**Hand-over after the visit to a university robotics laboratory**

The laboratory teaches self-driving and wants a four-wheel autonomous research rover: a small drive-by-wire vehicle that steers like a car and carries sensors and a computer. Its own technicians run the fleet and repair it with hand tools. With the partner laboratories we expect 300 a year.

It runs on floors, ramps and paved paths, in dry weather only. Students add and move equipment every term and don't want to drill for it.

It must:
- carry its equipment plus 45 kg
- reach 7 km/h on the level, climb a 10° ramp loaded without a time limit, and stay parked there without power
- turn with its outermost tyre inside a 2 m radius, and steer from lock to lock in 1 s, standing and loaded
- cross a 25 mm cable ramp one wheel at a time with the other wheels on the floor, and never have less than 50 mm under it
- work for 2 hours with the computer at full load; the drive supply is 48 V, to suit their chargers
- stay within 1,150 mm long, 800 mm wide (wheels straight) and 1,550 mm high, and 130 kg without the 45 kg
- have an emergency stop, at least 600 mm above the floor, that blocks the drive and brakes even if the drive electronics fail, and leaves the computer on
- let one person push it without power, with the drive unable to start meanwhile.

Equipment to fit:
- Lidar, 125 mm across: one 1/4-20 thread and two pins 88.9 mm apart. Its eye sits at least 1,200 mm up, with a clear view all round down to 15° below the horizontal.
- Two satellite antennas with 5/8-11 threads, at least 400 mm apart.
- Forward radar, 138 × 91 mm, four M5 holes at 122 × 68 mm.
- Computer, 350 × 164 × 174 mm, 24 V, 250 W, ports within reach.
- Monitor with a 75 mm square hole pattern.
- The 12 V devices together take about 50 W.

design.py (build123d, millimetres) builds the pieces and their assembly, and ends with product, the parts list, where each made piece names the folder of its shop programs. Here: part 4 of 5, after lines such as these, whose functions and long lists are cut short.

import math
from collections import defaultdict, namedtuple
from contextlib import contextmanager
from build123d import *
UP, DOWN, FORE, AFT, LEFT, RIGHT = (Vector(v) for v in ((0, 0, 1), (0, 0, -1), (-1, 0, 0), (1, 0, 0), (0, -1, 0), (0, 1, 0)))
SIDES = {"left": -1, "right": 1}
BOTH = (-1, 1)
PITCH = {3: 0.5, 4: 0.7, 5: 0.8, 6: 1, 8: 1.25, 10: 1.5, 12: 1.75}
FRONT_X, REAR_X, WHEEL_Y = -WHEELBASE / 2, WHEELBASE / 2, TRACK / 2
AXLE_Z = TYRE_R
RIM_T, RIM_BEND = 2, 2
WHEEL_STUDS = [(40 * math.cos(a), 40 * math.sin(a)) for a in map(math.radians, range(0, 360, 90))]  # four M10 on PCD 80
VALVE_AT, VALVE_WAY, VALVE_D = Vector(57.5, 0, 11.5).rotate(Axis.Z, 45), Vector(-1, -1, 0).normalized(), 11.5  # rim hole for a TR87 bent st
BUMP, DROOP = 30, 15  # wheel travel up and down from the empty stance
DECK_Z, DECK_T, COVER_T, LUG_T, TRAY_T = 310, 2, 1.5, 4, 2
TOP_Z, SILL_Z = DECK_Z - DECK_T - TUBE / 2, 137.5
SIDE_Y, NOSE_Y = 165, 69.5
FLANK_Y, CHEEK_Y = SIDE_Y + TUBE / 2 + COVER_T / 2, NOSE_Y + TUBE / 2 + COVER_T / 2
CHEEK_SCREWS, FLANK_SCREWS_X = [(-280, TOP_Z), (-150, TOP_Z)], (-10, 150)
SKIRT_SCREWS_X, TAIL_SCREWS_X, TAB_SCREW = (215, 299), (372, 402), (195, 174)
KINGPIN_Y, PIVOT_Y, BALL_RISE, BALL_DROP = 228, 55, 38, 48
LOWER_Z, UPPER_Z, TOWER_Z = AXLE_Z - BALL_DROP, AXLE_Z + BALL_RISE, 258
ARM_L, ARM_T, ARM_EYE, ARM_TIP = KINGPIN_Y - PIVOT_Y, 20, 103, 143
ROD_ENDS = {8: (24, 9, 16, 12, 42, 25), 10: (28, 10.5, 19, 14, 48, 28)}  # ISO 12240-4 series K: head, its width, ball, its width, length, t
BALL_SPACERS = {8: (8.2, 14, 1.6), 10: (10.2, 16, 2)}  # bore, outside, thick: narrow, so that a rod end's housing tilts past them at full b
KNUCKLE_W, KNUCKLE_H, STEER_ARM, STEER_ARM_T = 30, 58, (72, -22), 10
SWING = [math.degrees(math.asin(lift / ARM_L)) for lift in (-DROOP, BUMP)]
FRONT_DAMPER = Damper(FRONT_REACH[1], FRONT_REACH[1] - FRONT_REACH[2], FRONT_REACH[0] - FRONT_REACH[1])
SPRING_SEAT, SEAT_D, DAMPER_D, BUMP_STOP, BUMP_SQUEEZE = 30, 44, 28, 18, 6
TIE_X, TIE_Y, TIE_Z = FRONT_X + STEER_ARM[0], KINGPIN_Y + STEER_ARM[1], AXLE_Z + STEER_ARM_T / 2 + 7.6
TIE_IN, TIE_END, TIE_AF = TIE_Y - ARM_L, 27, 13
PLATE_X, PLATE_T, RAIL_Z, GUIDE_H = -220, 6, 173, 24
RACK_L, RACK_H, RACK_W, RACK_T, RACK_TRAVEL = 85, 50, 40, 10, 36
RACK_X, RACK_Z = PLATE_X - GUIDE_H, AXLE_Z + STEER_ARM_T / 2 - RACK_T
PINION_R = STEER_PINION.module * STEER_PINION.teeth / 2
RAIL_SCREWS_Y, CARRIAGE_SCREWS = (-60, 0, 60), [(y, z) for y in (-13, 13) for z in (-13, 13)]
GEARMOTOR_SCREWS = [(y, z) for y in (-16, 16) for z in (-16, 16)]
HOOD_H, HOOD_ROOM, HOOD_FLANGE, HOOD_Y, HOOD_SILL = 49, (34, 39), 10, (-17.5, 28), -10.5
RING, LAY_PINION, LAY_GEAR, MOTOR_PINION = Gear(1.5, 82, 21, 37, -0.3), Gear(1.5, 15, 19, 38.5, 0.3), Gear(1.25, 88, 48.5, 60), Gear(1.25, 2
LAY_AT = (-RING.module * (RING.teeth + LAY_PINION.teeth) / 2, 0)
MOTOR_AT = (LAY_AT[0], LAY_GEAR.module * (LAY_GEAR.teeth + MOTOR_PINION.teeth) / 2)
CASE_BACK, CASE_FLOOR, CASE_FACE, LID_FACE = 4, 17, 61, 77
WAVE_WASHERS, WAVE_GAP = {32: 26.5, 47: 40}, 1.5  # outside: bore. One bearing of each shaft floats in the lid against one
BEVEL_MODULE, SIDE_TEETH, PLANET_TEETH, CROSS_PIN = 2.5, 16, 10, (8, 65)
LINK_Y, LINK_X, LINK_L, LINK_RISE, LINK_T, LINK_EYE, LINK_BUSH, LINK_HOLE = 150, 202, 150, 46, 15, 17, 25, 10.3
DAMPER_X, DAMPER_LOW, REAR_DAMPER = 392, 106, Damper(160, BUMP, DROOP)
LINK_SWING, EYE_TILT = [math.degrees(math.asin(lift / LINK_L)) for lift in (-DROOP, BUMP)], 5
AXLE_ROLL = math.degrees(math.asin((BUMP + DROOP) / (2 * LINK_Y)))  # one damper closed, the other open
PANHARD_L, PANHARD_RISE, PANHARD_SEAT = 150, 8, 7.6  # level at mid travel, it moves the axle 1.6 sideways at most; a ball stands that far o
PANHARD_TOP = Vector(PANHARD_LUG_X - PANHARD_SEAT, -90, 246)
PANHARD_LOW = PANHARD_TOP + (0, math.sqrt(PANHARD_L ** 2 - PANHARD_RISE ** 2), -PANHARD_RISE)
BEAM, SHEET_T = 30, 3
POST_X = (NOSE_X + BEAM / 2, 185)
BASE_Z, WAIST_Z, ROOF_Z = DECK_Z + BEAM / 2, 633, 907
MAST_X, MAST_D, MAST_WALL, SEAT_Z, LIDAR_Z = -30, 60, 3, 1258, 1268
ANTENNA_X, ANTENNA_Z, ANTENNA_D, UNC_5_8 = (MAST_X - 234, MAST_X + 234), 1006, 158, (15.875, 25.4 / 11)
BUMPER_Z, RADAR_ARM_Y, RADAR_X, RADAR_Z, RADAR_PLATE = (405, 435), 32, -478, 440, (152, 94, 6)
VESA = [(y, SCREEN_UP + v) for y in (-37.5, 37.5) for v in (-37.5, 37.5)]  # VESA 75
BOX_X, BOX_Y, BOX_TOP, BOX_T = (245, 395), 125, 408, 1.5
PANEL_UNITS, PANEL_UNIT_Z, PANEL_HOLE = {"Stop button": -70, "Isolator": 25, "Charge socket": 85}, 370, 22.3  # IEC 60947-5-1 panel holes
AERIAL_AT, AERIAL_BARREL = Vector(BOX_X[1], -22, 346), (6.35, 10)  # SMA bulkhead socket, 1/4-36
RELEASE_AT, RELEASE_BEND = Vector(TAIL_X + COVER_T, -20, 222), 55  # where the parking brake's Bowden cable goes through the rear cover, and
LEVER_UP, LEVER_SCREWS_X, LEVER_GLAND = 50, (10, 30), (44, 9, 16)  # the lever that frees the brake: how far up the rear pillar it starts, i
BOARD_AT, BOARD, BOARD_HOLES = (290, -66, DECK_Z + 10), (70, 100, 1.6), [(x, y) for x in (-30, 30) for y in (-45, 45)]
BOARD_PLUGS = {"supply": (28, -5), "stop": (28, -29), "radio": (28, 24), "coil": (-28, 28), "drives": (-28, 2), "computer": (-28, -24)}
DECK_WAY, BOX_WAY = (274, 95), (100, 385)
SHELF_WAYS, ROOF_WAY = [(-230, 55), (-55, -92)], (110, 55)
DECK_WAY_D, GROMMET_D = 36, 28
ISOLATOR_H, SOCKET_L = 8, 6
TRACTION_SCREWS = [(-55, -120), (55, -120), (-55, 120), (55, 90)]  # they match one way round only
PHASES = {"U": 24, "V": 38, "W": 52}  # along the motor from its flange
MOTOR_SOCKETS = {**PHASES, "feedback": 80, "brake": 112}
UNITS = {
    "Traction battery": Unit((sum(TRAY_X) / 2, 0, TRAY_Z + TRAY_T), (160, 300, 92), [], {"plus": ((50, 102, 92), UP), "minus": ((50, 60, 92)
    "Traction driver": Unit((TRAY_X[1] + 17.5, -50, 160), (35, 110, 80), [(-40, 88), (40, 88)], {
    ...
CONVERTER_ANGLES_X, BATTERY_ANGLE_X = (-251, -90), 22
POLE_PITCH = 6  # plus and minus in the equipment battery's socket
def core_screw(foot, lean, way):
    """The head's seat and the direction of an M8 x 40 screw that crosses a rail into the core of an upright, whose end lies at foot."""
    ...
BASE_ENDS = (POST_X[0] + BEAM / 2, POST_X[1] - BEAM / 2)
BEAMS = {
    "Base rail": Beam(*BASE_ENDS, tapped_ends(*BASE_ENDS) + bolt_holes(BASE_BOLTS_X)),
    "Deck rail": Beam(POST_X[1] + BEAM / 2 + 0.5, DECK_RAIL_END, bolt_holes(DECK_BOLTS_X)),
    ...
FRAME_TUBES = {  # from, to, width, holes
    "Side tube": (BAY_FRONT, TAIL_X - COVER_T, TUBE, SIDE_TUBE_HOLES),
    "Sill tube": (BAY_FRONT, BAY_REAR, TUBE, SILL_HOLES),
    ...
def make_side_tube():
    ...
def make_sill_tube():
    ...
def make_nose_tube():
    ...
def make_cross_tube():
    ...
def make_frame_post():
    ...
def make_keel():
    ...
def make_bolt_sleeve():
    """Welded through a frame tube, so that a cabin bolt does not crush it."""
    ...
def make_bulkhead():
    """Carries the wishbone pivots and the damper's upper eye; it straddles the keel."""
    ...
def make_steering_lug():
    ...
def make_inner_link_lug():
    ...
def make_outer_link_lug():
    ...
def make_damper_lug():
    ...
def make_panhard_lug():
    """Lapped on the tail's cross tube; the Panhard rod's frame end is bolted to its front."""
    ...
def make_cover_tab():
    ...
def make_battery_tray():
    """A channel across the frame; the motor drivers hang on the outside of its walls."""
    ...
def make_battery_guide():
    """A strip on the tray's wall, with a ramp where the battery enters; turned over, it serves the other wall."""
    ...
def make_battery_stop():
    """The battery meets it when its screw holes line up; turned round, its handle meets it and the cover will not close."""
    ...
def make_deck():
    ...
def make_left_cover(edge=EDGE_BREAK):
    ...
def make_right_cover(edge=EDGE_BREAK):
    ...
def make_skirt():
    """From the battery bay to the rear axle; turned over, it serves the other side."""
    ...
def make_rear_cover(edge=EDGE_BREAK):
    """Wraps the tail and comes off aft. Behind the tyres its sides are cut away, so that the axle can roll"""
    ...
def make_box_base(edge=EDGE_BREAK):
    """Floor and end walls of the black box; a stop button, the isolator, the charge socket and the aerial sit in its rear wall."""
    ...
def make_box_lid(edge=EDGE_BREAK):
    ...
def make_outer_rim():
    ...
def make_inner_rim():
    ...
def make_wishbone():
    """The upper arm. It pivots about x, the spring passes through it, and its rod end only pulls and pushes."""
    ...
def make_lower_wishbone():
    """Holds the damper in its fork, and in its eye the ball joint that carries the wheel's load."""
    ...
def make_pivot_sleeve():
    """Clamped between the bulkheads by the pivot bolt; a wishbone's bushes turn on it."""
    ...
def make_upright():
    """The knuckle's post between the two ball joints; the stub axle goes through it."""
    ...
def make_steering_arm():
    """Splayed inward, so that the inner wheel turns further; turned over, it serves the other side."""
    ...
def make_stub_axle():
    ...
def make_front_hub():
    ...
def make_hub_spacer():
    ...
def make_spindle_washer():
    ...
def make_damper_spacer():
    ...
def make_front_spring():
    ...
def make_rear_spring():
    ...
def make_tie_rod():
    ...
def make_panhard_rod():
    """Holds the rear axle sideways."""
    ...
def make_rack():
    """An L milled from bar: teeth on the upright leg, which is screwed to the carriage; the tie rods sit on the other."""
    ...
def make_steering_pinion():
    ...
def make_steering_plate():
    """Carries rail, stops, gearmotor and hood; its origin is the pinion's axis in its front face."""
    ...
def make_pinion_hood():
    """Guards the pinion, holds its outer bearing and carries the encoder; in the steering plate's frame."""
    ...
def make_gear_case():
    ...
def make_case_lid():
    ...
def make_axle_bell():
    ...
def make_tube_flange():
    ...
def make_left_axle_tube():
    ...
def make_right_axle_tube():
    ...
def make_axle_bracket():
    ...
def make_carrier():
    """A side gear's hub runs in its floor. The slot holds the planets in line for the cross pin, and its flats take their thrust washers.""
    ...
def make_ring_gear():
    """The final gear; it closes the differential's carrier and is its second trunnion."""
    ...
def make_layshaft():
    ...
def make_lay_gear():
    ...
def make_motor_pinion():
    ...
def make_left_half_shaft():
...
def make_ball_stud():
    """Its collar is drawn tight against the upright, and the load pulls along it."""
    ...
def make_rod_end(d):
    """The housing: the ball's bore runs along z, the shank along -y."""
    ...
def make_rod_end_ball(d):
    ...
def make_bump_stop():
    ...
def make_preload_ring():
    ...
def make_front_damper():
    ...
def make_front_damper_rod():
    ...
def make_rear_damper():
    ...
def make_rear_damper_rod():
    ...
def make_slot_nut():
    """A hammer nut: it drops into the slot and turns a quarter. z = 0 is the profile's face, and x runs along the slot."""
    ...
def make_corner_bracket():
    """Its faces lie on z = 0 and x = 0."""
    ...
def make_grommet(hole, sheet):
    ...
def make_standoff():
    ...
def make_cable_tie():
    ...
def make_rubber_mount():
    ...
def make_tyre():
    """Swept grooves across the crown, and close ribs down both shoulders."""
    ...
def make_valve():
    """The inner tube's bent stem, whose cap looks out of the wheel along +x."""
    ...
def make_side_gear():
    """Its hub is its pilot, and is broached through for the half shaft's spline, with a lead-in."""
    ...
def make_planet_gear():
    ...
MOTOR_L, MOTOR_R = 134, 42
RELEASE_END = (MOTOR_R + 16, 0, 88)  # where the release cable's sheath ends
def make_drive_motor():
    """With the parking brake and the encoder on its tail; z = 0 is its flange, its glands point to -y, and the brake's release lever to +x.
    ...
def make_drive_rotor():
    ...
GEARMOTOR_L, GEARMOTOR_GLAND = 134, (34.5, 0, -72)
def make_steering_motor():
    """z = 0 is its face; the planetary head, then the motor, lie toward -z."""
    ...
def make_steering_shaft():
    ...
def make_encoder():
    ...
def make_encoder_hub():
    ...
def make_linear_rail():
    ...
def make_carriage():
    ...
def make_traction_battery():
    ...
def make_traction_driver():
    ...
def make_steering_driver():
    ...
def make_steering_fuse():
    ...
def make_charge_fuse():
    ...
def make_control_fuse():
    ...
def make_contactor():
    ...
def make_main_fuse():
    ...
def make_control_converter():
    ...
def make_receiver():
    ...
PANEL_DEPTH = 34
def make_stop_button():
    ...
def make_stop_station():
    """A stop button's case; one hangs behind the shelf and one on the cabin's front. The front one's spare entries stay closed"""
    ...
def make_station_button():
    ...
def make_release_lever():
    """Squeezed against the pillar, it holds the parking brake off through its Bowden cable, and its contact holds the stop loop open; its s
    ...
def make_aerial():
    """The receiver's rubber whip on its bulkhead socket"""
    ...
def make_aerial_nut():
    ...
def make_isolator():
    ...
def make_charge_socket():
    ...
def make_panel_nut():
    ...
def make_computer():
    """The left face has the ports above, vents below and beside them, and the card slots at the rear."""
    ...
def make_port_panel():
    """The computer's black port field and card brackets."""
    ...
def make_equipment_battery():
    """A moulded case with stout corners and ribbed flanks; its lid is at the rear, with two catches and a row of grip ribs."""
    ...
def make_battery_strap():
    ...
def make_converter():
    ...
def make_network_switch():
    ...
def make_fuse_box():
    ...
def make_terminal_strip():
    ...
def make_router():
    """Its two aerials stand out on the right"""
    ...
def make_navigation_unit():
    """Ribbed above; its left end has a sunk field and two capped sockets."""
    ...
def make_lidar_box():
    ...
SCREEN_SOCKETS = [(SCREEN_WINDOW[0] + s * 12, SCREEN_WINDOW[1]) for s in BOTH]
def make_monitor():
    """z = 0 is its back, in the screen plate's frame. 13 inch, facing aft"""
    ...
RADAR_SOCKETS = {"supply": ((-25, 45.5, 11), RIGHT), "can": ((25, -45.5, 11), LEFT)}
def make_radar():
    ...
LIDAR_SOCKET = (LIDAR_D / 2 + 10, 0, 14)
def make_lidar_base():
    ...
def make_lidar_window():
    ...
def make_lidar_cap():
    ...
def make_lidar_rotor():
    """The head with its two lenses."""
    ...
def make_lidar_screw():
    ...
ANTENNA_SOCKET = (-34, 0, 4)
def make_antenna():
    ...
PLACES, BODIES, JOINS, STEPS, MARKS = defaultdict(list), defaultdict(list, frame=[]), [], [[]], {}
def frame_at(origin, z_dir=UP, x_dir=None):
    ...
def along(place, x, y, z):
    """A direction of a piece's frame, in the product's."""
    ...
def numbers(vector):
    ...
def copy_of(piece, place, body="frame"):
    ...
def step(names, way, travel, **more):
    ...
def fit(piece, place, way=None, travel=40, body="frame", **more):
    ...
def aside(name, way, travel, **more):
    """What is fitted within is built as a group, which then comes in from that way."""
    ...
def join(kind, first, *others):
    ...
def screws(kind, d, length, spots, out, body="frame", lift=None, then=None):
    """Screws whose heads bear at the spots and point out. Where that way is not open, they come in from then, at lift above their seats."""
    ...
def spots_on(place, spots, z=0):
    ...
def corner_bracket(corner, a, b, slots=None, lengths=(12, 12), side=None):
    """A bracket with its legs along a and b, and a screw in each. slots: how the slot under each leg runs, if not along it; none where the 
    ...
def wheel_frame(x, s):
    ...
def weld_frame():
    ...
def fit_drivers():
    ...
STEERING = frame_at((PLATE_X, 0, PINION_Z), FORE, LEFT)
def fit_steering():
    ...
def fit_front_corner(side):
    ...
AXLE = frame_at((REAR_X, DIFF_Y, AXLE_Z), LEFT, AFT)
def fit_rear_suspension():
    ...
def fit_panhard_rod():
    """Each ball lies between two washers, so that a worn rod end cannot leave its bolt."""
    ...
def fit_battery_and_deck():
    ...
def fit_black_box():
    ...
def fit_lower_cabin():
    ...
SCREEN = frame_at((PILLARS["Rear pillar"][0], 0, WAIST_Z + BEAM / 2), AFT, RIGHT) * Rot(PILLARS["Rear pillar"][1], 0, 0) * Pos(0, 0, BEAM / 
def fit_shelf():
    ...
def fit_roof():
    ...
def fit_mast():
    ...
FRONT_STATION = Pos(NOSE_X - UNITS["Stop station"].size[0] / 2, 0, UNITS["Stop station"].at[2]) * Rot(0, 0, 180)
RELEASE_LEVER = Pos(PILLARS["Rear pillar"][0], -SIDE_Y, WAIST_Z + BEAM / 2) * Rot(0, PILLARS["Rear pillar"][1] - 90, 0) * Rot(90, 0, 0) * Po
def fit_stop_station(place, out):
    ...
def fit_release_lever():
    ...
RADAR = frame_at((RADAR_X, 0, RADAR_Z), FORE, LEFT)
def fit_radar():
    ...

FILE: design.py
def fit_covers_and_wheels():
    with aside("rear cover", AFT, 100):
        cover = fit("Rear cover", Pos())
        join("snap", cover, fit("Box grommet", frame_at(RELEASE_AT + FORE * COVER_T, AFT), AFT, 10))
    for side, s in SIDES.items():
        out = RIGHT * s
        fit(f"{side.capitalize()} cover", Pos(), out, 200)
        fit("Skirt", frame_at((0, s * FLANK_Y + COVER_T / 2, 0), LEFT, AFT), path=[numbers(out * 45), numbers(FORE * 170)])
        flank = [*((x, z) for x in FLANK_SCREWS_X for z in (TOP_Z, SILL_Z)), *((x, TOP_Z) for x in SKIRT_SCREWS_X + TAIL_SCREWS_X)]
        screws("Button", 4, 12, [(x, s * (y + COVER_T / 2), z) for y, spots in ((CHEEK_Y, CHEEK_SCREWS), (FLANK_Y, flank)) for x, z in spots], out)
        screws("Button", 4, 6, [(TAB_SCREW[0], s * (FLANK_Y + COVER_T / 2), TAB_SCREW[1])], out)
        for end, x in (("front", FRONT_X), ("rear", REAR_X)):
            body, hub = f"{side} {end} wheel", wheel_frame(x, s)
            with aside(body, out, 110):
                rim = fit("Outer rim", hub, body=body)
                inner = fit("Inner rim", hub * Rot(180, 0, 0), -out, 10, body)
                join("weld", rim, inner)  # spot welds through both discs
                join("snap", rim, fit("Valve", hub * frame_at(VALVE_AT, VALVE_WAY, UP), body=body, path=[numbers(along(hub, *VALVE_WAY) * 8), numbers(out * 60)]))
                MARKS[body] = fit("Tyre", hub, out, 130, body)
                join("press", MARKS[body], rim, inner)  # the beads grip their seats, and the tube's air holds them on the flanges; the tube is not drawn
            step([copy_of("Wheel bolt", hub * Pos(x, y, RIM_T), body) for x, y in WHEEL_STUDS], out, 70)


def lay_out():
    weld_frame()
    fit_drivers()
    fit_steering()
    for side in SIDES:
        fit_front_corner(side)
    fit_rear_suspension()
    fit_panhard_rod()
    fit_battery_and_deck()
    fit_black_box()
    fit_lower_cabin()
    with aside("upper cabin", UP, 60):
        fit_shelf()
        fit_roof()
    for s in BOTH:
        screws("Cap", 8, 40, [core_screw((POST_X[1], s * SIDE_Y, WAIST_Z - BEAM / 2), 0, -1)[0]], UP, lift=60, then=RIGHT * s * 60)
        for x, way in zip(BASE_ENDS, (AFT, FORE)):
            corner_bracket((x, s * SIDE_Y, WAIST_Z - BEAM / 2), way, DOWN, side=RIGHT * s)
    fit_mast()
    fit_stop_station(Pos(UNITS["Stop station"].at), AFT)
    fit_stop_station(FRONT_STATION, FORE)
    fit_release_lever()
    fit_radar()
    fit_covers_and_wheels()


def copies(name, shape):
    return [place * shape for place in PLACES[name]]


# ---- Cables

def socket(unit, name):
    point, way = UNITS[unit].sockets[name]
    return Vector(UNITS[unit].at) + Vector(point) + way * SOCKET_L


def board_plug(name):
    return Vector(BOARD_AT) + (*BOARD_PLUGS[name], BOARD[2])


def terminal(unit, y=0, z=0):
    return Vector(BOX_X[1] - PANEL_DEPTH, PANEL_UNITS[unit] + y, PANEL_UNIT_Z + z)


def cable(d, finish, *corners, axle_from=99, radius=None):
    """A cable round corners, each bent to 3.3 diameters, but at least 14, or to radius. A corner given as a dict changes only those coordinates. From the corner axle_from on (a half more: from its end), it moves with the rear axle."""
    points = []
    for corner in corners:
        points.append(Vector(*(corner.get(k, v) for k, v in zip("xyz", points[-1]))) if isinstance(corner, dict) else Vector(corner))
    ways = [(b - a).normalized() for a, b in zip(points, points[1:])]
    through = [(0, points[0], ways[0])]
    for k, (point, before, after) in enumerate(zip(points[1:], ways, ways[1:]), 1):
        reach = (radius or max(3.3 * d, 14)) * math.tan(math.radians(before.get_angle(after)) / 2)
        through += [(k, point - before * reach, before), (k + 0.5, point + after * reach, after)]
    through.append((len(ways), points[-1], ways[-1]))
    return {"d": d, "finish": finish, "through": [["rear axle" if k >= axle_from else "frame", numbers(point), numbers(way)] for k, point, way in through]}


def harness():
    """Leads are tied to the frame and the profile every 150 mm; only the ties on the mast are drawn"""
    black, red, to = "black rubber", "red plastic", dict
    way_x, way_y = DECK_WAY
    motor = {name: (AXLE * Pos(*MOTOR_AT) * Pos(0, -MOTOR_R - SOCKET_L, LID_FACE + z)).position for name, z in MOTOR_SOCKETS.items()}
    radar = {name: (RADAR * Pos(0, 0, RADAR_PLATE[2]) * Pos(Vector(point) + way * SOCKET_L)).position for name, (point, way) in RADAR_SOCKETS.items()}
    screen = [spots_on(SCREEN, [spot], z)[0] for spot in SCREEN_SOCKETS for z in (-40, SHEET_T - SOCKET_L)]
    antennas = [Vector(x - s * ANTENNA_SOCKET[0], 0, ANTENNA_Z + ANTENNA_SOCKET[2]) for x, s in zip(ANTENNA_X, BOTH)]
    lidar = Vector(MAST_X, 0, LIDAR_Z) + LIDAR_SOCKET
    release, gearmotor = (AXLE * Pos(*MOTOR_AT, LID_FACE) * Pos(RELEASE_END)).position, (STEERING * Pos(0, 0, -PLATE_T) * Pos(GEARMOTOR_GLAND)).position
    bowden, contact = (spots_on(RELEASE_LEVER, [(x, s * LEVER_GLAND[1]) for x in (LEVER_GLAND[0] - SOCKET_L, foot)], LEVER_GLAND[2]) for s, foot in ((1, -150), (-1, -95)))
    chassis = [
        cable(5, red, socket("Traction battery", "plus"), to(z=272), to(x=way_x), to(z=362), to(x=328), socket("Main fuse", "in")),
        cable(5, red, socket("Main fuse", "out"), to(z=364), to(y=31), terminal("Isolator", 6, -6)),
        cable(5, red, terminal("Isolator", -6, 6), to(x=346), to(x=323, z=353.5), socket("Contactor", "in")),
        cable(5, red, socket("Contactor", "out"), to(y=88), to(z=260), to(x=175), to(y=42), to(z=226), socket("Traction driver", "plus")),
        cable(5, black, socket("Traction battery", "minus"), to(z=272), to(x=183), to(z=212), socket("Traction driver", "minus")),
        cable(6, black, socket("Traction battery", "charge"), to(z=276), to(x=167.5), socket("Charge fuse", "in")),
        cable(6, black, socket("Charge fuse", "out"), to(x=240), to(x=way_x + 9, y=way_y), to(z=385), to(x=322, y=85), to(x=342, z=370), terminal("Charge socket")),
        cable(5, red, socket("Contactor", "tap"), to(z=387), to(x=376, y=60), socket("Control fuse", "in")),
        cable(3, red, socket("Control fuse", "out"), to(z=352), to(x=354, y=-6), socket("Control converter", "plus")),
        cable(3, black, socket("Control converter", "minus"), to(z=396), to(x=way_x - 1, y=way_y - 12), to(z=292), to(x=187), to(y=-66), socket("Traction driver", "return")),
        cable(3, black, socket("Control converter", "out"), to(z=354), to(x=318, y=-71), board_plug("supply")),
        cable(3, black, terminal("Stop button", -5, -5), to(x=338), to(x=318, y=-95), board_plug("stop")),
        cable(5, black, terminal("Stop button", 5, 5), to(x=330), to(x=300, y=-20, z=391), to(x=262, y=20), to(y=BOX_WAY[0] - 5), to(x=222), to(x=205, y=SIDE_Y), to(z=612), to(x=400), to(x=453, y=100, z=570), to(y=16), socket("Stop station", "in")),
        cable(3, black, socket("Traction driver", "brake"), to(z=280), to(y=way_y - 7), to(x=way_x - 5.5), to(z=403), to(x=335, y=-75), to(z=375), terminal("Stop button", -5, 5)),
        cable(3, black, terminal("Stop button", 5, -5), to(x=336), to(y=-30, z=384), to(x=310, y=60, z=378), to(x=300, y=way_y + 18), to(x=way_x - 6, y=way_y + 12), to(z=249), to(x=194), to(y=motor["brake"].Y), to(z=118), to(x=motor["brake"].X), motor["brake"], axle_from=10),
        cable(3, black, socket("Contactor", "torque off"), to(y=way_y), to(z=286), to(x=187), to(y=-48), socket("Traction driver", "torque off")),
        cable(3, black, socket("Receiver", "out"), to(z=348), to(x=318, y=-42), board_plug("radio")),
        cable(3, black, socket("Receiver", "aerial"), to(z=AERIAL_AT.Z), to(y=AERIAL_AT.Y), AERIAL_AT + FORE * AERIAL_BARREL[1]),
        cable(3, black, socket("Contactor", "coil"), to(y=-38), board_plug("coil")),
        cable(4, black, board_plug("drives"), to(z=378), to(y=20), to(x=way_x + 16, y=60), to(x=way_x - 1, y=way_y), to(z=253), to(x=215), to(x=185, y=72), to(z=198), socket("Traction driver", "can")),
        cable(4, black, board_plug("computer"), to(z=398), to(x=280, y=-50), to(y=15), to(y=55, z=BOX_WAY[1] + 1), to(y=BOX_WAY[0] + 4, z=BOX_WAY[1]), to(x=215), to(x=160, y=130), to(x=-120), socket("Computer", "can")),
        cable(4, black, socket("Traction driver", "bus"), to(y=34), to(y=48, z=184), socket("Steering fuse", "in")),
        cable(4, black, socket("Steering fuse", "out"), to(y=142), to(z=272), to(x=-35), to(y=48), socket("Steering driver", "bus")),
        cable(3, black, socket("Traction driver", "link"), to(y=26), to(z=272), to(x=-35), socket("Steering driver", "link")),
        cable(6, black, socket("Steering driver", "motor"), to(x=-92), to(x=-110, y=-66), to(x=gearmotor.X), gearmotor),
        cable(3, black, (STEERING * Pos(0, 24, HOOD_H + 12)).position, to(z=272), to(x=-90), to(x=-35, y=-30), socket("Steering driver", "encoder")),
        *(cable(5, black, socket("Traction driver", name), to(x=218), to(z=118), to(x=motor[name].X), motor[name], axle_from=3) for name in (*PHASES, "feedback")),
        cable(5, black, *bowden, (470, -150, 300), (480, RELEASE_AT.Y, RELEASE_AT.Z), to(x=release.X, z=release.Z), release, axle_from=4.5, radius=RELEASE_BEND),  # the brake's Bowden cable; it hangs free behind the deck
        cable(3, black, *contact, (453, -120, 613), socket("Stop station", "release")),
        cable(5, black, socket("Stop station", "out"), to(z=570), to(y=-100), to(x=400, y=-142, z=612), to(x=-375), to(z=437), to(x=-410), to(z=570), to(x=-457, y=-100), to(y=-16), (FRONT_STATION * Pos(0, 16, -SOCKET_L)).position),  # under the front panel to the front stop station
    ]
    (rear_x, rear_y), (near_x, near_y), (roof_x, roof_y) = *SHELF_WAYS, ROOF_WAY
    plus, minus = (socket("Equipment battery", "out") + way * POLE_PITCH / 2 for way in (FORE, AFT))
    cabin = [
        cable(5, red, plus, to(y=135), to(z=575), to(x=rear_x - 6, y=rear_y), to(z=693), socket("Fuse box", "in")),
        cable(5, black, minus, to(y=135), to(z=583), to(x=rear_x, y=rear_y + 1), to(z=679), socket("Fuse box", "return")),
        cable(6, black, socket("Fuse box", "computer"), to(y=rear_y - 4), to(x=rear_x + 7, z=555), to(y=125), to(x=-222, z=479), socket("Computer", "supply")),
        cable(5, "yellow plastic", socket("Fuse box", "converter"), to(z=735), to(y=-117.5), socket("Converter", "in")),
        cable(5, black, socket("Converter", "out"), to(x=-345), socket("Terminal strip", "in")),
        cable(4, black, socket("Terminal strip", "switch"), to(x=-306), to(y=-80), to(x=-93), to(z=725), to(x=-24, y=-117.5), socket("Network switch", "supply")),
        cable(4, "yellow plastic", socket("Terminal strip", "router"), socket("Router", "supply")),
        cable(4, red, socket("Terminal strip", "navigation"), socket("Navigation unit", "supply")),
        cable(4, black, socket("Terminal strip", "lidar"), to(x=62), to(y=15), socket("Lidar box", "supply")),
        cable(4, black, socket("Terminal strip", "screen"), to(x=90), to(x=120, y=140), to(x=322), screen[2], screen[3]),
        cable(4, black, socket("Terminal strip", "radar"), to(x=-436), to(y=25, z=530), to(x=radar["supply"].X), radar["supply"]),
        cable(4, black, radar["can"], to(z=356), to(x=-400, y=-110), to(x=-300, y=-128), to(x=-104), to(y=-108, z=371), socket("Computer", "radar")),
        cable(5, black, socket("Computer", "net"), to(y=-112), to(x=-150, y=-120, z=400), to(x=-90, y=-140, z=362), to(x=-27), to(y=-80, z=440), to(z=560), to(x=near_x, y=near_y, z=610), to(z=716), to(x=-10), socket("Network switch", "computer")),
        cable(5, black, socket("Computer", "video"), to(y=120), to(z=590), to(x=rear_x + 1, y=rear_y + 7), to(z=705), to(x=-150, y=146), to(x=310), screen[0], screen[1]),
        cable(5, black, socket("Network switch", "router"), to(z=734), to(x=102, y=-75), to(y=-40, z=669), socket("Router", "net")),
        cable(5, black, socket("Network switch", "navigation"), to(z=730), to(x=96), to(y=-95, z=669), socket("Navigation unit", "net")),
        cable(5, black, socket("Lidar box", "net"), to(z=725), to(y=-107.5), socket("Network switch", "lidar")),
        cable(4, black, socket("Lidar box", "pulse"), to(z=691), socket("Navigation unit", "pulse")),
        cable(7, black, lidar, to(x=64), to(x=88, z=1232), to(x=62, y=-8, z=1150), to(x=6, y=-14, z=1075), to(x=-22, y=-44, z=1046), to(x=-74, y=-24, z=1040), to(x=-70, y=38, z=1030), to(x=-4, y=38, z=1027), to(x=24, y=-6, z=990), to(x=20, y=-4, z=952), to(x=roof_x - 5, y=roof_y - 3), to(z=905), to(x=115, y=20, z=871), socket("Lidar box", "lidar")),
        cable(4, black, antennas[0], to(z=975), to(x=-290, y=50, z=932), to(x=-120, y=74), to(x=60), to(x=roof_x, y=roof_y + 6, z=950), to(z=880), to(x=280, y=135), to(x=335, z=745), to(y=80, z=691), socket("Navigation unit", "front")),
        cable(4, black, antennas[1], to(z=975), to(x=250, y=50, z=945), to(x=roof_x + 6, y=roof_y), to(z=873), to(x=280, y=128), to(x=330, z=745), to(y=65, z=691), socket("Navigation unit", "rear")),
    ]
    return chassis + cabin


# ---- Motion

def steer_angle(rack):
    """How far a knuckle turns when the rack moves its tie rod outward by that much; positive is toe-in."""
    gap = (STEER_ARM[0], TIE_IN + rack - KINGPIN_Y)
    reach, arm = math.hypot(*gap), math.hypot(*STEER_ARM)
    return math.degrees(math.atan2(gap[1], gap[0]) + math.acos((reach ** 2 + arm ** 2 - ARM_L ** 2) / (2 * reach * arm)) - math.atan2(STEER_ARM[1], STEER_ARM[0]))


def joint(name, kind, on, moves, at, axis, reach=None, **more):
    return {"name": name, "type": kind, "on": on, "moves": moves, "at": numbers(at), "axis": numbers(axis), **({"range": reach} if reach else {}), **more}


def loop(first, second, at, axis=None):
    return {"between": [first, second], "at": numbers(at), **({"type": "ball"} if axis is None else {"axis": numbers(axis)})}


def mechanism():
    turn, tilt, roll = math.degrees(RACK_TRAVEL / PINION_R), [-SWING[1] - 1, SWING[1] + 1], [-AXLE_ROLL, AXLE_ROLL]
    rocking = [-EYE_TILT, EYE_TILT]
    rolling = lambda swing, across=roll: {"tilt": across, "lean": across, "turn": swing}
    joints = [
        joint("steering", "hinge", "frame", "steering pinion", STEERING.position, AFT, [-turn, turn]),
        joint("rack", "slide", "frame", "rack", (RACK_X, 0, RAIL_Z), RIGHT, [-RACK_TRAVEL, RACK_TRAVEL]),
        # The rear axle rises, falls and rolls on its links; the Panhard rod holds it sideways
        joint("rear suspension", "ball", "frame", "left lower link", (LINK_X, -LINK_Y, AXLE_Z - LINK_RISE), LEFT, rolling(LINK_SWING)),
        joint("axle pivot", "ball", "left lower link", "rear axle", (LINK_X + LINK_L, -LINK_Y, AXLE_Z - LINK_RISE), LEFT, rolling([-a for a in LINK_SWING[::-1]])),
        joint("panhard rod", "ball", "frame", "panhard rod", PANHARD_TOP, AFT, rolling([math.degrees(math.asin(lift / PANHARD_L)) for lift in (-DROOP, BUMP)], rocking)),
        joint("drive", "hinge", "rear axle", "carrier", AXLE.position, LEFT),
        joint("layshaft", "hinge", "rear axle", "layshaft", (AXLE * Pos(*LAY_AT)).position, LEFT),
        joint("drive rotor", "hinge", "rear axle", "drive rotor", (AXLE * Pos(*MOTOR_AT)).position, LEFT),
        joint("upper planet", "hinge", "carrier", "upper planet", AXLE.position, UP),
        joint("lower planet", "hinge", "carrier", "lower planet", AXLE.position, DOWN),
        joint("lidar", "hinge", "frame", "lidar rotor", (MAST_X, 0, LIDAR_Z), UP),
    ]
    loops, springs, stops, bends = [loop("panhard rod", "rear axle", PANHARD_LOW)], [], [], []
    for side, s in SIDES.items():
        lower, upper, knuckle, rod = (f"{side} {name}" for name in ("lower wishbone", "upper wishbone", "knuckle", "tie rod"))
        joints += [
            joint(f"{side} front suspension", "hinge", "frame", lower, (FRONT_X, s * PIVOT_Y, LOWER_Z), AFT * s, SWING),
            joint(upper, "hinge", "frame", upper, (FRONT_X, s * PIVOT_Y, UPPER_Z), AFT * s),
            joint(f"{side} kingpin", "ball", lower, knuckle, (FRONT_X, s * KINGPIN_Y, LOWER_Z), UP * s, {"tilt": tilt, "lean": tilt, "turn": [steer_angle(-RACK_TRAVEL), steer_angle(RACK_TRAVEL)]}),
            joint(rod, "ball", "rack", rod, (TIE_X, s * TIE_IN, TIE_Z), UP, {"tilt": tilt, "lean": tilt, "turn": [-10, 10]}),
            joint(f"{side} front wheel", "hinge", knuckle, f"{side} front wheel", (FRONT_X, s * WHEEL_Y, AXLE_Z), LEFT),
            joint(f"{side} rear wheel", "hinge", "carrier", f"{side} rear wheel", (REAR_X, s * WHEEL_Y, AXLE_Z), LEFT),
        ]
        loops += [loop(upper, knuckle, (FRONT_X, s * KINGPIN_Y, UPPER_Z)), loop(rod, knuckle, (TIE_X, s * TIE_Y, TIE_Z))]
        for name, z in (("lower", AXLE_Z - LINK_RISE), ("upper", AXLE_Z + LINK_RISE)):
            if (link := f"{side} {name} link") != "left lower link":
                joints.append(joint(link, "ball", "frame", link, (LINK_X, s * LINK_Y, z), LEFT, rolling(LINK_SWING)))
                loops.append(loop(link, "rear axle", (LINK_X + LINK_L, s * LINK_Y, z)))
        for end, carried, size, across in (("front", lower, FRONT_DAMPER, rocking), ("rear", "rear axle", REAR_DAMPER, roll)):
            mark, tube, stroke = MARKS[f"{side} {end}"], f"{side} {end} damper", [-size.bump, size.droop]
            joints += [joint(f"{tube} eye", "ball", "frame", tube, mark["top"], mark["pin"], rolling(rocking, across)), joint(tube, "slide", tube, f"{tube} rod", mark["low"], mark["line"], stroke)]
            loops.append(loop(f"{tube} rod", carried, mark["low"]))
            bends.append([mark["stop"], mark["tube"]])
            springs.append({"copy": mark["spring"], "from": [tube, numbers(mark["top"] + mark["line"] * SPRING_SEAT)], "to": [f"{tube} rod", numbers(mark["low"] - mark["line"] * SPRING_SEAT)]})
            stops += [{"joint": tube, "at": at, "between": [mark["rod"], mark["tube"]]} for at in stroke]
    bevel = SIDE_TEETH / PLANET_TEETH
    couples = [
        {"follows": "rack", "drive": "steering", "ratio": math.radians(PINION_R), "between": ["Rack-1", "Steering pinion-1"]},
        {"follows": "layshaft", "drive": "drive", "ratio": -RING.teeth / LAY_PINION.teeth, "between": ["Layshaft-1", "Ring gear-1"]},
        {"follows": "drive rotor", "drive": "layshaft", "ratio": -LAY_GEAR.teeth / MOTOR_PINION.teeth, "between": ["Motor pinion-1", "Lay gear-1"]},
        {"follows": "upper planet", "drive": "left rear wheel", "ratio": -bevel, "between": ["Planet gear-1", MARKS["left side gear"]]},
        {"follows": "lower planet", "drive": "left rear wheel", "ratio": -bevel, "between": ["Planet gear-2", MARKS["left side gear"]]},
        {"follows": "right rear wheel", "drive": "upper planet", "ratio": 1 / bevel, "between": [MARKS["right side gear"], "Planet gear-1"]},
    ]
    return {"joints": joints, "loops": loops, "couples": couples, "springs": springs, "stops": stops, "bends": bends}


# ---- What each piece is made of, or bought as

BLACK, GREY, SILVER = "black paint", "#d3d0c6 paint", "#c9ccc8 paint"
STEEL, SHEET_STEEL, SHAFT_STEEL, GEAR_STEEL = "mild steel S235", "steel DC01", "steel C45", "alloy steel 42CrMo4"
ALUMINIUM, SHEET_ALUMINIUM, PROFILE = "aluminium 6061-T6", "aluminium 5052-H32", "aluminium 6063-T6"
MADE = [  # material, finish, pieces
    ("structural steel S355", BLACK, list(FRAME_TUBES)),
    (STEEL, BLACK, ["Bolt sleeve", "Bulkhead", "Steering lug", "Inner link lug", "Outer link lug", "Damper lug", "Panhard lug", "Cover tab", "Battery tray", "Battery guide", "Battery stop", "Axle bell", "Tube flange", "Left axle tube", "Right axle tube", "Axle bracket", "Upright", "Steering arm"]),
    (SHEET_STEEL, GREY, ["Deck", "Left cover", "Right cover", "Skirt", "Rear cover"]),
    (SHEET_STEEL, BLACK, ["Box base", "Box lid", "Outer rim", "Inner rim"]),
    (STEEL, "zinc steel", ["Steering plate", "Hub spacer", "Bearing spacer", "Damper spacer", "Spindle washer"]),
    (SHAFT_STEEL, "zinc steel", ["Front hub", "Rear hub", "Tie rod", "Panhard rod", "Pivot sleeve"]),
    (SHAFT_STEEL, "steel", ["Carrier"]),
    (GEAR_STEEL, "blackened steel", ["Rack", "Steering pinion", "Stub axle", "Left half shaft", "Right half shaft"]),
    (GEAR_STEEL, "steel", ["Ring gear", "Layshaft", "Lay gear", "Motor pinion"]),
    ("spring steel", BLACK, ["Front spring", "Rear spring"]),
    (ALUMINIUM, "black anodised aluminium", ["Wishbone", "Lower wishbone", "Rear link", "Pinion hood", "Antenna foot"]),
    (ALUMINIUM, "aluminium", ["Gear case", "Case lid", "Mast", "Mast foot", "Lidar seat", "Antenna post"]),
    (PROFILE, "aluminium", list(BEAMS)),
    (SHEET_ALUMINIUM, "aluminium", ["Floor", "Shelf", "Roof", "Front panel", "Screen plate"]),
    (SHEET_ALUMINIUM, "white paint", ["Wiring guard"]),
    (SHEET_ALUMINIUM, "#e8641e paint", ["Radar plate"]),
    ("FR4", "green", ["Controller board"]),
]
STANDARDS = {"Cap screw": "ISO4762", "Button screw": "ISO7380", "Countersunk screw": "ISO10642", "Set screw": "ISO4026", "Lock nut": "ISO7040", "Thin nut": "ISO4035", "Washer": "ISO7089", "Dowel": "ISO2338", "Clinch nut": "CLINCH"}


def thread(d, start, end, male=False, pitch=None):
    return {"male": male, "d": d, "pitch": pitch or PITCH[d], "from": numbers(start), "to": numbers(end)}


def tapped(d, spots, way, depth):
    return [thread(d, spot, Vector(spot) + way * depth) for spot in spots]


def bought(name, finish, material, grams, threads=()):
    return {"bought": name, "finish": finish, "material": material, "grams": grams, **({"threads": list(threads)} if threads else {})}

def catalogue():
    plastic, steel, light, dark = "black plastic", "steel", "aluminium", "black paint"
    motor = "brushless motor NEMA 34, shaft 14, 48 V 800 W 3000 rpm 2.55 N m, with Hall sensors, encoder and spring-applied brake 24 V 6 N m with release lever"
    gearmotor = "brushless planetary gear motor 48 V 100 W 50:1, 12 N m at 60 rpm, with long keyed shaft"
    encoder, bush = "absolute hollow-shaft encoder 12 bit 5 V, with clamp collar and spring tether", "spherical bonded rubber bush 10 x 25 x 22 with steel sleeves"
    ball_joint, station = "sealed press-in suspension ball joint, load-carrying, housing 28, ball 18, stud M10", "emergency stop station IP65, latching, two normally closed contacts 6 A"
    fuse = "two-pole feed-through fuse holder with screw terminals and blade fuse 58 V 10 A"
    lidar, computer, pack = "16-channel lidar 12 V 10 W with its spin motor", "industrial computer 24 V 250 W with graphics card, CAN card and fans", "lithium battery 24 V 30 Ah with protection board and thermistor, in a case with strap"
    barrel = [thread(22, (0, 0, 0), (0, 0, -12), True, 1.5)]
    battery, converter = UNITS["Equipment battery"], UNITS["Converter"]
    pieces = {
        "Tyre": bought("tyre 12 x 5.00-6 with tube", "#4a4748 rubber", "rubber NR", 1800),
        "Valve": bought("inner tube's bent valve stem TR87", "black rubber", "rubber EPDM", 12),
        "Wheel bolt": {"bought": "ISO4017 M10x16"},
        "Link bolt": {"bought": "ISO4017 M10x45"},
        "Standoff": {"bought": "STANDOFF M3x10"},
        "Slot nut": bought("hammer nut M6 for slot 8", "zinc steel", steel, 4, [thread(6, (0, 0, -0.6), (0, 0, -7.2))]),
        "Corner bracket": bought("die-cast corner bracket 30 x 30 for slot 8", light, "aluminium A380", 24),
        "Pivot bush": bought("flanged plain bush 12 x 14 x 13", "bronze", "sintered bronze", 5),
        "Link bush": bought(bush, "black rubber", "rubber NR", 10),
        "Link sleeve": bought(bush, "zinc steel", steel, 20),
        "Ball joint": bought(ball_joint, "zinc steel", steel, 75),
        "Ball stud": bought(ball_joint, steel, steel, 45, [thread(10, (0, 0, STUD_SEAT), (0, 0, STUD_SEAT + STUD_THREAD), True)]),
        "Preload ring": bought("spring preload ring M28 x 1.5", light, light, 14, [thread(DAMPER_D, (0, 0, SPRING_SEAT - 6), (0, 0, SPRING_SEAT), pitch=1.5)]),
        "Rivet nut": bought("blind rivet nut M4, reduced head, grip 0.5 to 2.5", "zinc steel", steel, 1, [thread(4, (0, 0, -4), (0, 0, -10))]),
        "Cross pin": bought("differential's cross pin 8 x 65, hardened and ground, with lock hole", steel, steel, 25),
        "Lock pin": bought("slotted spring pin ISO 8752 3 x 26", "blackened steel", "spring steel", 1),
        "Side washer": bought("thrust washer 24 x 42 x 1.5", "bronze", "phosphor bronze", 12),
        "Planet washer": bought("thrust washer 8 x 18 x 1", "bronze", "phosphor bronze", 2),
        **{f"Wave washer {outside}": {**bought(f"wave washer for a bearing of {outside}, free height 3", "blackened steel", "spring steel", 1), "flexible": True} for outside in WAVE_WASHERS},
        "Stop pin": bought("hardened dowel pin ISO 8734 8 m6 x 20", steel, steel, 8),
        "Key 5x20": bought("parallel key DIN 6885 A 5 x 5 x 20", steel, SHAFT_STEEL, 4),
        "Key 6x32": bought("parallel key DIN 6885 A 6 x 6 x 32", steel, SHAFT_STEEL, 9),
        "Circlip": {**bought("circlip DIN 472 42 x 1.75", "blackened steel", "spring steel", 6), "flexible": True},
        "Shaft seal": bought("radial shaft seal 18 x 28 x 7", "black rubber", "rubber NBR", 6),
        "Breather": bought("gearbox breather M6", "brass", "brass", 6, [thread(6, (0, 0, 0), (0, 0, -8), True)]),
        "Side gear": bought("differential's bevel side gear, module 2.5, 16 teeth, case-hardened, broached with an involute spline, module 0.5, 32 teeth, ISO 53", steel, steel, 56),
        "Planet gear": bought("differential's bevel planet gear, module 2.5, 10 teeth, case-hardened", steel, steel, 19),
        "Drive motor": bought(motor, dark, light, 3500),
        "Drive rotor": bought(motor, steel, steel, 195),
        "Steering motor": bought(gearmotor, dark, steel, 1500, tapped(4, [(x, y, 0) for x, y in GEARMOTOR_SCREWS], DOWN, 10)),
        "Steering shaft": bought(gearmotor, steel, steel, 60),
        "Encoder": bought(encoder, dark, light, 60),
        "Encoder hub": bought(encoder, steel, steel, 12),
        "Linear rail": bought("linear guide rail EGR15U, 140 long", steel, steel, 175),
        "Carriage": bought("linear guide ball carriage EGH15CA, sealed", steel, steel, 150, tapped(4, [(x, y, GUIDE_H) for x, y in CARRIAGE_SCREWS], DOWN, 6)),
        "Traction battery": bought("lithium battery 48 V 18 Ah 60 A with protection board and thermistor, in a steel case", dark, steel, 7500, tapped(6, [(x, y, 0) for x, y in TRACTION_SCREWS], UP, 12)),
        "Traction driver": bought("servo driver 48 V 20 A, 45 A peak, with CAN, brake output and safe torque off input", light, light, 600),
        "Steering driver": bought("servo driver 48 V 5 A, 10 A peak, with CAN and encoder input", light, light, 350),
        "Steering fuse": bought(fuse, plastic, "PA6", 35),
        "Charge fuse": bought(fuse, plastic, "PA6", 35),
        "Control fuse": bought("fuse holder with blade fuse 58 V 3 A", plastic, "PA6", 20),
        "Contactor": bought("contactor 60 V 80 A with precharge relay, both open without the coil's 12 V 3 W", plastic, "PA6", 220),
        "Main fuse": bought("fuse holder with fuse 58 V 50 A", plastic, "PA6", 45),
        "Control converter": bought("isolated DC converter 48 V to 12 V 3 A", light, light, 80),
        "Receiver": bought("radio control receiver 2.4 GHz 5 V, with aerial socket", plastic, "ABS", 15),
        "Aerial": bought("whip aerial 2.4 GHz on an SMA bulkhead socket with coaxial lead", plastic, "ABS", 14, [thread(AERIAL_BARREL[0], (0, 0, 0), (0, 0, -AERIAL_BARREL[1]), True, 25.4 / 36)]),
        "Aerial nut": bought("SMA panel nut 1/4-36", "brass", "brass", 0.5, [thread(AERIAL_BARREL[0], (0, 0, 0), (0, 0, 2.5), pitch=25.4 / 36)]),
        "Stop station": bought(station, "yellow plastic", "PC", 110),
        "Station button": bought(station, "red plastic", "PA6", 50),
        "Release lever": bought("sprung hand lever without lock, with Bowden cable and a normally closed contact 6 A", dark, light, 130),
        "Stop button": bought("emergency stop button 22 mm, latching, two normally closed contacts 6 A", "red plastic", "PA6", 50, barrel),
        "Isolator": bought("battery isolator switch 22 mm 60 V 60 A", "red plastic", "PA6", 70, barrel),
        "Charge socket": bought("charge socket 22 mm 60 V 10 A with cap", plastic, "PA6", 35, barrel),
        "Panel nut": bought("panel nut M22 x 1.5", "zinc steel", steel, 6, [thread(22, (0, 0, 0), (0, 0, 4), pitch=1.5)]),
        "Deck grommet": bought(f"rubber grommet {DECK_WAY_D}", "black rubber", "rubber EPDM", 4),
        "Box grommet": bought(f"rubber grommet {GROMMET_D} for 1.5 sheet", "black rubber", "rubber EPDM", 3),
        "Sheet grommet": bought(f"rubber grommet {GROMMET_D} for 3 sheet", "black rubber", "rubber EPDM", 3),
        "Cable tie": bought("cable tie 4.8 x 250", plastic, "PA6", 1),
        "Rubber mount": bought("rubber bobbin mount 15 x 8, M4 stud and M4 thread", "black rubber", steel, 5, [thread(4, (0, 0, 0), (0, 0, -10), True), thread(4, (0, 0, ISOLATOR_H), (0, 0, 3))]),
        "Computer": bought(computer, SILVER, light, 5800),
        "Port panel": bought(computer, dark, steel, 200),
        "Equipment battery": bought(pack, "#ee5a1c plastic", "ABS", 6500, [t for s in BOTH for t in tapped(6, [(BATTERY_ANGLE_X - battery.at[0], s * battery.size[1] / 2, BEAM / 2)], LEFT * s, 10)]),
        "Battery strap": bought(pack, plastic, "PP", 45),
        "Converter": bought("DC converter 24 V to 12 V 20 A", dark, light, 650, tapped(6, [(x - converter.at[0], -converter.size[1] / 2, BEAM / 2) for x in CONVERTER_ANGLES_X], RIGHT, 10)),
        "Network switch": bought("Ethernet switch 12 V 4 W", "#2f3a40 paint", steel, 250),
        "Fuse box": bought("fuse box 32 V with main switch and fuses 20 A and 10 A", "white plastic", "PA6", 260),
        "Terminal strip": bought("fused terminal strip 12 V 5 A a way", "white plastic", "PA6", 150),
        "Router": bought("mobile network router 12 V 8 W with two aerials", "#3d3d3b paint", steel, 800),
        "Navigation unit": bought("satellite and inertial navigation unit 12 V 12 W", "#4d554d paint", light, 1600),
        "Lidar box": bought("lidar interface box 12 V", dark, light, 300),
        "Monitor": bought("monitor 13 inch 12 V 10 W", plastic, "ABS", 900, tapped(4, [(x, y, 0) for x, y in VESA], UP, 9)),
        "Radar": bought("77 GHz radar 12 V 7 W", "#5b5a60 plastic", "PBT", 320),
        "Lidar base": bought(lidar, SILVER, light, 600, [thread(6.35, (0, 0, 0), (0, 0, 10), pitch=1.27)]),
        "Lidar window": bought(lidar, "#0c2c66 plastic", "PC", 80),
        "Lidar cap": bought(lidar, SILVER, light, 250),
        "Lidar rotor": bought(lidar, dark, light, 500),
        "Lidar screw": bought("socket cap screw 1/4-20 x 3/4", steel, steel, 6, [thread(6.35, (0, 0, 0), (0, 0, -19), True, 1.27)]),
        "Antenna": bought("satellite survey antenna, 5/8-11 foot, fed through its coaxial lead", "white plastic", "ASA", 400, [thread(UNC_5_8[0], (0, 0, 0), (0, 0, 20), pitch=UNC_5_8[1])]),
    }
    for kind, size in (("Front", FRONT_DAMPER), ("Rear", REAR_DAMPER)):
        name = f"oil damper {size.length + size.droop:.0f} between ball eyes, with spring seat, bump rubber and end stops"
        pieces |= {f"{kind} damper": bought(name, dark, light, 130, [thread(DAMPER_D, (0, 0, 20), (0, 0, 50), True, 1.5)]), f"{kind} damper rod": bought(name, "chrome", steel, 85),
                   f"{kind} damper ball": bought(name, "chrome", steel, 12), f"{kind} bump stop": bought(name, "black rubber", "rubber NR", 6)}
    for d, (_, _, _, _, length, threaded) in ROD_ENDS.items():
        name = f"rod end ISO 12240-4 M{d} male, heat-treated alloy steel"
        pieces |= {f"Rod end M{d}": bought(name, "zinc steel", steel, 4 * d, [thread(d, (0, threaded - length, 0), (0, -length, 0), True)]), f"Rod end M{d} ball": bought(name, "chrome", steel, 1.5 * d)}
    for d, (bore, outside, thick) in BALL_SPACERS.items():
        pieces[f"Ball spacer M{d}"] = bought(f"hardened spacer washer {bore} x {outside} x {thick}", "zinc steel", steel, d / 5)
    for size in BEARINGS:
        entry = {"bought": f"BEARING {size}-2RS", "finish": steel, "material": steel} if size in SEALED_BEARINGS else {"bought": f"BEARING {size}"}
        pieces |= {f"Bearing {size} {part} ring": entry for part in ("inner", "outer")}
    for name in PLACES:
        kind, _, size = name.rpartition(" ")
        if kind in STANDARDS:
            pieces[name] = {"bought": f"{STANDARDS[kind]} {size}"}
    return pieces | {name: {"folder": name.lower().replace(" ", "_"), "material": material, "finish": finish} for material, finish, names in MADE for name in names}


if __name__ == "__main__":
    lay_out()
    assembly = Compound(children=[
        *copies("Keel", make_keel()),  # Keel
        *copies("Cross tube", make_cross_tube()),  # Cross tube
        *copies("Sill tube", make_sill_tube()),  # Sill tube
        *copies("Frame post", make_frame_post()),  # Frame post
        *copies("Battery tray", make_battery_tray()),  # Battery tray
        *copies("Battery guide", make_battery_guide()),  # Battery guide
        *copies("Battery stop", make_battery_stop()),  # Battery stop
        *copies("Side tube", make_side_tube()),  # Side tube
        *copies("Bulkhead", make_bulkhead()),  # Bulkhead
        *copies("Steering lug", make_steering_lug()),  # Steering lug
        *copies("Nose tube", make_nose_tube()),  # Nose tube
        *copies("Bolt sleeve", make_bolt_sleeve()),  # Bolt sleeve
        *copies("Inner link lug", make_inner_link_lug()),  # Inner link lug
        *copies("Outer link lug", make_outer_link_lug()),  # Outer link lug
        *copies("Damper lug", make_damper_lug()),  # Damper lug
        *copies("Panhard lug", make_panhard_lug()),  # Panhard lug
        *copies("Cover tab", make_cover_tab()),  # Cover tab
        *copies("Steering plate", make_steering_plate()),  # Steering plate
        *copies("Steering pinion", make_steering_pinion()),  # Steering pinion
        *copies("Rack", make_rack()),  # Rack
        *copies("Pinion hood", make_pinion_hood()),  # Pinion hood
        *copies("Front spring", make_front_spring()),  # Front spring
        *copies("Damper spacer", make_damper_spacer()),  # Damper spacer
        *copies("Wishbone", make_wishbone()),  # Wishbone
        *copies("Lower wishbone", make_lower_wishbone()),  # Lower wishbone
        *copies("Pivot sleeve", make_pivot_sleeve()),  # Pivot sleeve
        *copies("Upright", make_upright()),  # Upright
        *copies("Steering arm", make_steering_arm()),  # Steering arm
        *copies("Stub axle", make_stub_axle()),  # Stub axle
        *copies("Spindle washer", make_spindle_washer()),  # Spindle washer
        *copies("Front hub", make_front_hub()),  # Front hub
        *copies("Hub spacer", make_hub_spacer()),  # Hub spacer
        *copies("Tie rod", make_tie_rod()),  # Tie rod
        *copies("Gear case", make_gear_case()),  # Gear case
        *copies("Axle bell", make_axle_bell()),  # Axle bell
        *copies("Right axle tube", make_right_axle_tube()),  # Right axle tube
        *copies("Axle bracket", make_axle_bracket()),  # Axle bracket
        *copies("Carrier", make_carrier()),  # Carrier
        *copies("Ring gear", make_ring_gear()),  # Ring gear
        *copies("Layshaft", make_layshaft()),  # Layshaft
        *copies("Lay gear", make_lay_gear()),  # Lay gear
        *copies("Case lid", make_case_lid()),  # Case lid
        *copies("Tube flange", make_tube_flange()),  # Tube flange
        *copies("Left axle tube", make_left_axle_tube()),  # Left axle tube
        *copies("Motor pinion", make_motor_pinion()),  # Motor pinion
        *copies("Left half shaft", make_left_half_shaft()),  # Left half shaft
        *copies("Rear hub", make_rear_hub()),  # Rear hub
        *copies("Bearing spacer", make_bearing_spacer()),  # Bearing spacer
        *copies("Right half shaft", make_right_half_shaft()),  # Right half shaft
        *copies("Rear link", make_rear_link()),  # Rear link
        *copies("Panhard rod", make_panhard_rod()),  # Panhard rod
        *copies("Rear spring", make_rear_spring()),  # Rear spring
        *copies("Deck", make_deck()),  # Deck
        *copies("Box base", make_box_base()),  # Box base
        *copies("Controller board", make_controller_board()),  # Controller board
        *copies("Box lid", make_box_lid()),  # Box lid
        *copies("Base rail", make_base_rail()),  # Base rail
        *copies("Nose rail", make_nose_rail()),  # Nose rail
        *copies("Cross rail", make_cross_rail()),  # Cross rail
        *copies("Post", make_post()),  # Post
        *copies("Deck rail", make_deck_rail()),  # Deck rail
        *copies("Floor", make_floor()),  # Floor
        *copies("Front panel", make_front_panel()),  # Front panel
        *copies("Waist rail", make_waist_rail()),  # Waist rail
        *copies("Waist cross rail", make_waist_cross_rail()),  # Waist cross rail
        *copies("Shelf", make_shelf()),  # Shelf
        *copies("Wiring guard", make_wiring_guard()),  # Wiring guard
        *copies("Front pillar", make_front_pillar()),  # Front pillar
        *copies("Rear pillar", make_rear_pillar()),  # Rear pillar
        *copies("Roof rail", make_roof_rail()),  # Roof rail
        *copies("Roof", make_roof()),  # Roof
        *copies("Antenna foot", make_antenna_foot()),  # Antenna foot
        *copies("Antenna post", make_antenna_post()),  # Antenna post
        *copies("Screen plate", make_screen_plate()),  # Screen plate
        *copies("Mast foot", make_mast_foot()),  # Mast foot
        *copies("Mast", make_mast()),  # Mast
        *copies("Lidar seat", make_lidar_seat()),  # Lidar seat
        *copies("Bumper rail", make_bumper_rail()),  # Bumper rail
        *copies("Radar arm", make_radar_arm()),  # Radar arm
        *copies("Radar plate", make_radar_plate()),  # Radar plate
        *copies("Rear cover", make_rear_cover()),  # Rear cover
        *copies("Left cover", make_left_cover()),  # Left cover
        *copies("Skirt", make_skirt()),  # Skirt
        *copies("Outer rim", make_outer_rim()),  # Outer rim
        *copies("Inner rim", make_inner_rim()),  # Inner rim
        *copies("Right cover", make_right_cover()),  # Right cover
        *copies("Rivet nut", make_rivet_nut()),  # Rivet nut
        *copies("Steering driver", make_steering_driver()),  # Steering driver
        *copies("Traction driver", make_traction_driver()),  # Traction driver
        *copies("Steering fuse", make_steering_fuse()),  # Steering fuse
        *copies("Charge fuse", make_charge_fuse()),  # Charge fuse
        *copies("Steering motor", make_steering_motor()),  # Steering motor
        *copies("Steering shaft", make_steering_shaft()),  # Steering shaft
        *copies("Linear rail", make_linear_rail()),  # Linear rail
        *copies("Carriage", make_carriage()),  # Carriage
        *copies("Stop pin", make_stop_pin()),  # Stop pin
        *copies("Encoder", make_encoder()),  # Encoder
        *copies("Encoder hub", make_encoder_hub()),  # Encoder hub
        *copies("Front damper", make_front_damper()),  # Front damper
        *copies("Front damper rod", make_front_damper_rod()),  # Front damper rod
        *copies("Front damper ball", make_damper_ball()),  # Front damper ball
        *copies("Front bump stop", make_bump_stop()),  # Front bump stop
        *copies("Preload ring", make_preload_ring()),  # Preload ring
        *copies("Pivot bush", make_pivot_bush()),  # Pivot bush
        *copies("Ball joint", make_ball_joint()),  # Ball joint
        *copies("Ball stud", make_ball_stud()),  # Ball stud
        *copies("Shaft seal", make_shaft_seal()),  # Shaft seal
        *copies("Side gear", make_side_gear()),  # Side gear
        *copies("Planet gear", make_planet_gear()),  # Planet gear
        *copies("Cross pin", make_cross_pin()),  # Cross pin
        *copies("Lock pin", make_lock_pin()),  # Lock pin
        *copies("Side washer", make_side_washer()),  # Side washer
        *copies("Planet washer", make_planet_washer()),  # Planet washer
        *copies("Wave washer 32", make_wave_washer(32)),  # Wave washer 32
        *copies("Wave washer 47", make_wave_washer(47)),  # Wave washer 47
        *copies("Drive motor", make_drive_motor()),  # Drive motor
        *copies("Drive rotor", make_drive_rotor()),  # Drive rotor
        *copies("Breather", make_breather()),  # Breather
        *copies("Circlip", make_circlip()),  # Circlip
        *copies("Link bush", make_link_bush()),  # Link bush
        *copies("Link sleeve", make_link_sleeve()),  # Link sleeve
        *copies("Rear damper", make_rear_damper()),  # Rear damper
        *copies("Rear damper rod", make_rear_damper_rod()),  # Rear damper rod
        *copies("Rear damper ball", make_damper_ball()),  # Rear damper ball
        *copies("Rear bump stop", make_bump_stop()),  # Rear bump stop
        *copies("Traction battery", make_traction_battery()),  # Traction battery
        *copies("Standoff", make_standoff()),  # Standoff
        *copies("Box grommet", make_grommet(GROMMET_D, BOX_T)),  # Box grommet
        *copies("Deck grommet", make_grommet(DECK_WAY_D, DECK_T + BOX_T)),  # Deck grommet
        *copies("Control converter", make_control_converter()),  # Control converter
        *copies("Receiver", make_receiver()),  # Receiver
        *copies("Contactor", make_contactor()),  # Contactor
        *copies("Main fuse", make_main_fuse()),  # Main fuse
        *copies("Control fuse", make_control_fuse()),  # Control fuse
        *copies("Stop button", make_stop_button()),  # Stop button
        *copies("Stop station", make_stop_station()),  # Stop station
        *copies("Station button", make_station_button()),  # Station button
        *copies("Release lever", make_release_lever()),  # Release lever
        *copies("Aerial", make_aerial()),  # Aerial
        *copies("Aerial nut", make_aerial_nut()),  # Aerial nut
        *copies("Panel nut", make_panel_nut()),  # Panel nut
        *copies("Isolator", make_isolator()),  # Isolator
        *copies("Charge socket", make_charge_socket()),  # Charge socket
        *copies("Slot nut", make_slot_nut()),  # Slot nut
        *copies("Corner bracket", make_corner_bracket()),  # Corner bracket
        *copies("Rubber mount", make_rubber_mount()),  # Rubber mount
        *copies("Computer", make_computer()),  # Computer
        *copies("Port panel", make_port_panel()),  # Port panel
        *copies("Equipment battery", make_equipment_battery()),  # Equipment battery
        *copies("Battery strap", make_battery_strap()),  # Battery strap
        *copies("Sheet grommet", make_grommet(GROMMET_D, SHEET_T)),  # Sheet grommet
        *copies("Network switch", make_network_switch()),  # Network switch
        *copies("Fuse box", make_fuse_box()),  # Fuse box
        *copies("Terminal strip", make_terminal_strip()),  # Terminal strip
        *copies("Router", make_router()),  # Router
        *copies("Navigation unit", make_navigation_unit()),  # Navigation unit
        *copies("Converter", make_converter()),  # Converter
        *copies("Lidar box", make_lidar_box()),  # Lidar box
        *copies("Antenna", make_antenna()),  # Antenna
        *copies("Monitor", make_monitor()),  # Monitor
        *copies("Lidar base", make_lidar_base()),  # Lidar base
        *copies("Lidar window", make_lidar_window()),  # Lidar window
        *copies("Lidar cap", make_lidar_cap()),  # Lidar cap
        *copies("Lidar rotor", make_lidar_rotor()),  # Lidar rotor
        *copies("Lidar screw", make_lidar_screw()),  # Lidar screw
        *copies("Cable tie", make_cable_tie()),  # Cable tie
        *copies("Radar", make_radar()),  # Radar
        *copies("Valve", make_valve()),  # Valve
        *copies("Tyre", make_tyre()),  # Tyre
        *copies("Wheel bolt", make_hexagon_bolt(16)),  # Wheel bolt
        *copies("Link bolt", make_hexagon_bolt(45)),  # Link bolt
        *copies("Ball spacer M10", make_ball_spacer(10)),  # Ball spacer M10
        *copies("Ball spacer M8", make_ball_spacer(8)),  # Ball spacer M8
        *copies("Bearing 6000 inner ring", make_inner_ring(6000)),  # Bearing 6000 inner ring
        *copies("Bearing 6000 outer ring", make_outer_ring(6000)),  # Bearing 6000 outer ring
        *copies("Bearing 6002 inner ring", make_inner_ring(6002)),  # Bearing 6002 inner ring
        *copies("Bearing 6002 outer ring", make_outer_ring(6002)),  # Bearing 6002 outer ring
        *copies("Bearing 6004 inner ring", make_inner_ring(6004)),  # Bearing 6004 inner ring
        *copies("Bearing 6004 outer ring", make_outer_ring(6004)),  # Bearing 6004 outer ring
        *copies("Bearing 6005 inner ring", make_inner_ring(6005)),  # Bearing 6005 inner ring
        *copies("Bearing 6005 outer ring", make_outer_ring(6005)),  # Bearing 6005 outer ring
        *copies("Button screw M3x6", make_button_screw(3, 6)),  # Button screw M3x6
        *copies("Button screw M4x10", make_button_screw(4, 10)),  # Button screw M4x10
        *copies("Button screw M4x12", make_button_screw(4, 12)),  # Button screw M4x12
        *copies("Button screw M4x6", make_button_screw(4, 6)),  # Button screw M4x6
        *copies("Button screw M4x8", make_button_screw(4, 8)),  # Button screw M4x8
        *copies("Button screw M5x16", make_button_screw(5, 16)),  # Button screw M5x16
        *copies("Button screw M6x10", make_button_screw(6, 10)),  # Button screw M6x10
        *copies("Button screw M6x12", make_button_screw(6, 12)),  # Button screw M6x12
        *copies("Button screw M6x14", make_button_screw(6, 14)),  # Button screw M6x14
        *copies("Button screw M6x16", make_button_screw(6, 16)),  # Button screw M6x16
        *copies("Button screw M8x20", make_button_screw(8, 20)),  # Button screw M8x20
        *copies("Cap screw M10x30", make_cap_screw(10, 30)),  # Cap screw M10x30
        *copies("Cap screw M3x8", make_cap_screw(3, 8)),  # Cap screw M3x8
        *copies("Cap screw M4x12", make_cap_screw(4, 12)),  # Cap screw M4x12
        *copies("Cap screw M4x14", make_cap_screw(4, 14)),  # Cap screw M4x14
        *copies("Cap screw M5x20", make_cap_screw(5, 20)),  # Cap screw M5x20
        *copies("Cap screw M5x30", make_cap_screw(5, 30)),  # Cap screw M5x30
        *copies("Cap screw M6x12", make_cap_screw(6, 12)),  # Cap screw M6x12
        *copies("Cap screw M6x16", make_cap_screw(6, 16)),  # Cap screw M6x16
        *copies("Cap screw M6x40", make_cap_screw(6, 40)),  # Cap screw M6x40
        *copies("Cap screw M8x25", make_cap_screw(8, 25)),  # Cap screw M8x25
        *copies("Cap screw M8x35", make_cap_screw(8, 35)),  # Cap screw M8x35
        *copies("Cap screw M8x40", make_cap_screw(8, 40)),  # Cap screw M8x40
        *copies("Cap screw M8x45", make_cap_screw(8, 45)),  # Cap screw M8x45
        *copies("Cap screw M8x65", make_cap_screw(8, 65)),  # Cap screw M8x65
        *copies("Cap screw M8x110", make_cap_screw(8, 110)),  # Cap screw M8x110
        *copies("Clinch nut M4", make_clinch_nut(4)),  # Clinch nut M4
        *copies("Clinch nut M6", make_clinch_nut(6)),  # Clinch nut M6
        *copies("Countersunk screw M8x20", make_countersunk_screw(8, 20)),  # Countersunk screw M8x20
        *copies("Dowel 4x16", make_dowel(4, 16)),  # Dowel 4x16
        *copies("Dowel 5x16", make_dowel(5, 16)),  # Dowel 5x16
        *copies("Key 5x20", make_key(5, 20)),  # Key 5x20
        *copies("Key 6x32", make_key(6, 32)),  # Key 6x32
        *copies("Lock nut M10", make_lock_nut(10)),  # Lock nut M10
        *copies("Lock nut M12", make_lock_nut(12)),  # Lock nut M12
        *copies("Lock nut M8", make_lock_nut(8)),  # Lock nut M8
        *copies("Rod end M10", make_rod_end(10)),  # Rod end M10
        *copies("Rod end M10 ball", make_rod_end_ball(10)),  # Rod end M10 ball
        *copies("Rod end M8", make_rod_end(8)),  # Rod end M8
        *copies("Rod end M8 ball", make_rod_end_ball(8)),  # Rod end M8 ball
        *copies("Set screw M4x4", make_set_screw(4, 4)),  # Set screw M4x4
